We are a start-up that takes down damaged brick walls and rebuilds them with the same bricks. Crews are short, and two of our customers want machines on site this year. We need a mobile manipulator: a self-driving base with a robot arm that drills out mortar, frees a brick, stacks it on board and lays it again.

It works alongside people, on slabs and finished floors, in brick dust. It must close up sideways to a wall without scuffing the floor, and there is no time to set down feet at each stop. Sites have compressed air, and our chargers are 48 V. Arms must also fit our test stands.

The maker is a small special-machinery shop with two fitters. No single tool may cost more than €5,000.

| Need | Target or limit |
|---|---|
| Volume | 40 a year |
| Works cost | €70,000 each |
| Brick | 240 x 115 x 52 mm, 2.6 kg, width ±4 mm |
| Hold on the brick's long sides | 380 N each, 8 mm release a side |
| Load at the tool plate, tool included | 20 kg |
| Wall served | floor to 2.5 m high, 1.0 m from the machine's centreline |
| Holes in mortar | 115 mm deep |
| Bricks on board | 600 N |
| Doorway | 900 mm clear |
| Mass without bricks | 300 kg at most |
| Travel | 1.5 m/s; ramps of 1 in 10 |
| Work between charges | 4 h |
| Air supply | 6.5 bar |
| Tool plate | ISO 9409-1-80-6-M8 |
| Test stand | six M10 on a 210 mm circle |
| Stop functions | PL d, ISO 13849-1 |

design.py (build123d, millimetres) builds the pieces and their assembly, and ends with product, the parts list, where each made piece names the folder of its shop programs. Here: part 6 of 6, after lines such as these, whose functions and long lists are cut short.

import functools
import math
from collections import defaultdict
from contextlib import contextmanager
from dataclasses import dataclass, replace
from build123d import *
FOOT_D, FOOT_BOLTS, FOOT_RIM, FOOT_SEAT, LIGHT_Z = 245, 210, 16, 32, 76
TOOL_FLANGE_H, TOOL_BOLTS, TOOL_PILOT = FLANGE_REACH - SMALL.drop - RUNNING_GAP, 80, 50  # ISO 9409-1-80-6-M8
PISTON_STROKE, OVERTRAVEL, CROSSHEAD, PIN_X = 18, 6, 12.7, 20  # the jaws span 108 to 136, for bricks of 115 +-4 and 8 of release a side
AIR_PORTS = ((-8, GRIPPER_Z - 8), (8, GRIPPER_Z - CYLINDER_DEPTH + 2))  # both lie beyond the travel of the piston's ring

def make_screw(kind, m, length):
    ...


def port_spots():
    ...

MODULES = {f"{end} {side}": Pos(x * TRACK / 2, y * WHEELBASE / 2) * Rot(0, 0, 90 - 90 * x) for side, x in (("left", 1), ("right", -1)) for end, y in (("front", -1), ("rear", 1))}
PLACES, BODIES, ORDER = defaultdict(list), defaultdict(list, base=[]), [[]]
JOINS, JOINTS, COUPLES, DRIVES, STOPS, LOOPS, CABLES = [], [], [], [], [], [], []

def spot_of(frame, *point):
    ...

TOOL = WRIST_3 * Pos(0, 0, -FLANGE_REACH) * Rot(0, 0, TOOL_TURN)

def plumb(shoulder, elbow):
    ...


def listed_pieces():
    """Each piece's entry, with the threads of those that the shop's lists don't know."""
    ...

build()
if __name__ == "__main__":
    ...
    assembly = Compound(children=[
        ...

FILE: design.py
        *[at * make_screw("Cap screw", 8, 22) for at in PLACES["Cap screw M8x22"]],  # Cap screw M8x22
        *[at * make_screw("Countersunk screw", 4, 35) for at in PLACES["Countersunk screw M4x35"]],  # Countersunk screw M4x35
        *[at * make_screw("Countersunk screw", 5, 12) for at in PLACES["Countersunk screw M5x12"]],  # Countersunk screw M5x12
        *[at * make_screw("Set screw", 5, 6) for at in PLACES["Set screw M5x6"]],  # Set screw M5x6
        *[at * make_screw("Cap screw", 8, 18) for at in PLACES["Cap screw M8x18"]],  # Cap screw M8x18
        *[at * make_screw("Cap screw", 2, 8) for at in PLACES["Cap screw M2x8"]],  # Cap screw M2x8
        *[at * make_screw("Set screw", 3, 8) for at in PLACES["Set screw M3x8"]],  # Set screw M3x8
        *[at * make_screw("Countersunk screw", 8, 30) for at in PLACES["Countersunk screw M8x30"]],  # Countersunk screw M8x30
        *[at * make_screw("Cap screw", 4, 12) for at in PLACES["Cap screw M4x12"]],  # Cap screw M4x12
        *[at * make_screw("Countersunk screw", 3, 8) for at in PLACES["Countersunk screw M3x8"]],  # Countersunk screw M3x8
        *[at * make_screw("Set screw", 4, 4) for at in PLACES["Set screw M4x4"]],  # Set screw M4x4
        *[at * make_screw("Countersunk screw", 5, 20) for at in PLACES["Countersunk screw M5x20"]],  # Countersunk screw M5x20
        *[at * make_screw("Cap screw", 6, 20) for at in PLACES["Cap screw M6x20"]],  # Cap screw M6x20
        *[at * make_screw("Cap screw", 8, 25) for at in PLACES["Cap screw M8x25"]],  # Cap screw M8x25
        *[at * make_screw("Cap screw", 5, 8) for at in PLACES["Cap screw M5x8"]],  # Cap screw M5x8
        *[at * make_screw("Button screw", 5, 6) for at in PLACES["Button screw M5x6"]],  # Button screw M5x6
        *[at * make_screw("Cap screw", 6, 14) for at in PLACES["Cap screw M6x14"]],  # Cap screw M6x14
        *[at * make_screw("Button screw", 3, 6) for at in PLACES["Button screw M3x6"]],  # Button screw M3x6
        *[at * make_screw("Cap screw", 5, 20) for at in PLACES["Cap screw M5x20"]],  # Cap screw M5x20
        *[at * make_screw("Button screw", 6, 20) for at in PLACES["Button screw M6x20"]],  # Button screw M6x20
        *[at * make_screw("Set screw", 6, 6) for at in PLACES["Set screw M6x6"]],  # Set screw M6x6
        *[at * make_screw("Button screw", 6, 14) for at in PLACES["Button screw M6x14"]],  # Button screw M6x14
        *[at * make_screw("Button screw", 4, 6) for at in PLACES["Button screw M4x6"]],  # Button screw M4x6
        *[at * make_screw("Countersunk screw", 6, 30) for at in PLACES["Countersunk screw M6x30"]],  # Countersunk screw M6x30
        *[at * make_screw("Button screw", 5, 10) for at in PLACES["Button screw M5x10"]],  # Button screw M5x10
        *[at * make_screw("Button screw", 4, 8) for at in PLACES["Button screw M4x8"]],  # Button screw M4x8
        *[at * make_screw("Countersunk screw", 8, 35) for at in PLACES["Countersunk screw M8x35"]],  # Countersunk screw M8x35
        *[at * make_screw("Cap screw", 10, 50) for at in PLACES["Cap screw M10x50"]],  # Cap screw M10x50
        *[at * make_screw("Cap screw", 10, 25) for at in PLACES["Cap screw M10x25"]],  # Cap screw M10x25
        *[at * make_screw("Cap screw", 6, 30) for at in PLACES["Cap screw M6x30"]],  # Cap screw M6x30
        *[at * make_screw("Button screw", 3, 12) for at in PLACES["Button screw M3x12"]],  # Button screw M3x12
        *[at * make_screw("Cap screw", 6, 45) for at in PLACES["Cap screw M6x45"]],  # Cap screw M6x45
        *[at * make_screw("Set screw", 2, 3) for at in PLACES["Set screw M2x3"]],  # Set screw M2x3
        *[at * make_screw("Cap screw", 2, 10) for at in PLACES["Cap screw M2x10"]],  # Cap screw M2x10
        *[at * make_screw("Countersunk screw", 4, 10) for at in PLACES["Countersunk screw M4x10"]],  # Countersunk screw M4x10
        *[at * make_screw("Set screw", 3, 5) for at in PLACES["Set screw M3x5"]],  # Set screw M3x5
        *[at * make_screw("Cap screw", 6, 75) for at in PLACES["Cap screw M6x75"]],  # Cap screw M6x75
        *[at * make_screw("Button screw", 3, 8) for at in PLACES["Button screw M3x8"]],  # Button screw M3x8
        *[at * make_screw("Countersunk screw", 6, 16) for at in PLACES["Countersunk screw M6x16"]],  # Countersunk screw M6x16
        *[at * make_screw("Cap screw", 8, 20) for at in PLACES["Cap screw M8x20"]],  # Cap screw M8x20
        *[at * make_screw("Cap screw", 4, 16) for at in PLACES["Cap screw M4x16"]],  # Cap screw M4x16
        *[at * make_screw("Cap screw", 5, 25) for at in PLACES["Cap screw M5x25"]],  # Cap screw M5x25
        *[at * make_screw("Cap screw", 4, 40) for at in PLACES["Cap screw M4x40"]],  # Cap screw M4x40
        *[at * make_screw("Cap screw", 4, 60) for at in PLACES["Cap screw M4x60"]],  # Cap screw M4x60
        *[at * make_screw("Cap screw", 5, 16) for at in PLACES["Cap screw M5x16"]],  # Cap screw M5x16
        *[at * make_screw("Cap screw", 3, 12) for at in PLACES["Cap screw M3x12"]],  # Cap screw M3x12
        *[at * make_screw("Cap screw", 3, 16) for at in PLACES["Cap screw M3x16"]],  # Cap screw M3x16
        *[at * make_screw("Button screw", 3, 10) for at in PLACES["Button screw M3x10"]],  # Button screw M3x10
        *[at * make_screw("Cap screw", 3, 35) for at in PLACES["Cap screw M3x35"]],  # Cap screw M3x35
        *[at * make_screw("Countersunk screw", 3, 10) for at in PLACES["Countersunk screw M3x10"]],  # Countersunk screw M3x10
        *[at * make_screw("Cap screw", 3, 45) for at in PLACES["Cap screw M3x45"]],  # Cap screw M3x45
        *[at * make_screw("Button screw", 3, 5) for at in PLACES["Button screw M3x5"]],  # Button screw M3x5
        *[at * make_screw("Cap screw", 5, 35) for at in PLACES["Cap screw M5x35"]],  # Cap screw M5x35
        *[at * make_screw("Cap screw", 6, 16) for at in PLACES["Cap screw M6x16"]],  # Cap screw M6x16
    ])

    product = {
        "name": "Brickwork mobile manipulator",
        "yearly": 40,
        "pieces": dict(listed_pieces()),
        "bodies": dict(BODIES),
        # Welds are MAG on steel and TIG on aluminium; glue is retaining compound, epoxy or mounting tape.
        # Every thread in metal is set with medium threadlocker; the screws inside the arm's joints are of class 12.9.
        "joins": JOINS,
        # The arm's ranges are a full turn each way from home; the controller keeps the links apart.
        # The wheels steer only while the base rolls, so that no tyre rubs one patch of floor.
        # Stability with 20 kg and the lift up: the wheels stand 284 to each side, the centre of mass 238 at full reach.
        #   The arm controller's safety planes keep the flange within 1200 of the middle (176, 300 N m in hand), and it speeds up by 2.5 m/s2 at most.
        #   The wheel drives hold the base to 0.3 m/s until the safety relay releases them: when the arm controller's safety output says
        #   that the arm is over the deck, and both channels of the lift sensor that both stages are down.
        #   It then tips at 4.6 m/s2; a stop takes 1.2 m/s2, and the wheels' brakes alone 2.1.
        "joints": JOINTS,
        "stops": STOPS,
        "loops": LOOPS,
        "couples": COUPLES,
        "drives": DRIVES,  # stretched level with 20 kg, the shoulder bears 620 N m: for a short time only, between its rated and its peak torque

        "tools": [{"on": "Tool flange-1", "at": spot_of(TOOL), "payload_kg": 20}],
        "rolls": {"along": [0, -1, 0], "wheels": [[f"{where} wheel", f"Tyre-{k}"] for k, where in enumerate(MODULES, 1)]},
        # Rails
        #   48 V, 100 A: battery, fuse, isolator, contactor, terminal block; a fused pair each to the four wheel drives (6 mm2, 16 A, 30 A peak),
        #     the lift drive (2.5 mm2, 10 A) and the arm controller (6 mm2, 32 A fuse, 52 A for a second). It feeds only their power stages and brakes.
        #     The 10 A control fuse hangs before the contactor and feeds the converter and the precharge unit. That fills the stages' 10 mF
        #     to 95 % in 0.7 s while they are off; the contactor then closes, and only then the arm controller starts the arm bus.
        #     The charging socket and docking contact feed in on 6 mm2 through the charge relay (40 A fuse), which keeps their bare contacts dead.
        #   24 V, 10 A, of which 8 A are drawn: converter to computer, router, radio stop, safety relay and contactor coil, and through the logic fuses
        #     to the logic inputs of the arm controller (4 A) and the five drives, and to the bundle socket (2 A each); the computer feeds the lidar.
        #     Outputs of the wheel drives feed the light strips, those of the arm controller the light ring and the valves, the safety relay the lift sensor.
        #     All of these stay on through a safety stop.
        #   48 V arm bus: arm controller, up the column, then from terminal to terminal of the drive boards; each makes its own 12 V and 3.3 V.
        #     Phases: large and medium motors 25 A rms, 49 A peak, on two contacts each; small motors 7 A.
        #   24 V, 1 A at the tool: the tool board, behind its 2 A fuse.
        #   5 V: the computer's USB to the front camera, the inertial sensor and the mast antenna; the regulator in its plug to the tool camera.
        # Drives and inputs
        #   Hub motor (three cores of 4 mm2, 30 A peak), its brake and encoder, steering motor, steering encoder (a cable each): the wheel drive of that corner.
        #   Lift motors with their brakes and encoders: the lift drive, one cable each. Lift sensor: the safety relay, one cable under the floor.
        #   Joint motor, brake solenoid, motor encoder, output encoder: that joint's drive board, four leads; bus pair from board to board.
        #   Force sensor: the tool socket, from the tool board. Gripper and drill: the valves, three hoses in the outer bundle.
        #   Tool camera: 0.8 m of USB 3 from the computer to the bundle socket, then an active optical cable with a 24 V pair (0.2 A) in the bundle.
        #   Four stop buttons and the radio stop in series on both channels of the safety relay: it shuts the drill's air and ramps the motors down,
        #     and at standstill, or after 2.5 s, drops the contactor and STO, so that the brakes fall in. The gripper stays shut.
        #     The key switch and the reset button on the tail, one cable each to the relay, start it again.
        "cables": CABLES,
        "order": ORDER[0],
        "show": [
            {"move": {"drill": 1440, "wrist 2": 15, "wrist 3": 20}, "seconds": 0.8},
            {"move": {"lower lift": 160, "upper lift": 160, "wrist 2": 0, **plumb(-15, -10)}, "seconds": 1},
            {"move": {"base": 174, "wrist 3": 90}, "seconds": 1.5},
            {"move": {"lower lift": 0, "upper lift": 0, "wrist 3": 0, **plumb(10.2, 33.8)}, "seconds": 1.2},
            {"move": {"grip": PISTON_STROKE}, "seconds": 0.3},
            {"move": {"roll": 400}, "seconds": 1},
            {"move": {"grip": 0}, "seconds": 0.6},
            {"move": {"lower lift": 100, "upper lift": 100, **plumb(-15, 5)}, "seconds": 0.7},
            {"move": {"base": 0}, "seconds": 1.5},
            {"move": {"lower lift": 0, "upper lift": 0, **plumb(0, 0)}, "seconds": 0.7},
        ],
        "carries": [{"on": ["Deck-1"], "newtons": 600}],
        "spec": {"grams": 235000,  # mass estimated: base 140, lift 23, arm 64, tool and brick 8 kg
                 "volts": 48,
                 "work": [{"drive": "grip", "by": "fluid", "out": "front jaw", "travel": 8, "newtons": 380, "rated": 750}],
                 "mates": [["Tool flange-1", f"PCD {TOOL_BOLTS}"], ["Arm foot-1", f"PCD {FOOT_BOLTS}"]],
                 "flows": [{"of": "air", "bar": 6.5, "in": spot_of(TOOL * port, 0, 0, 12), "out": spot_of(TOOL, -12, y, z), "bore": 2}
                           for port, (y, z) in zip(port_spots(), AIR_PORTS)]},
    }
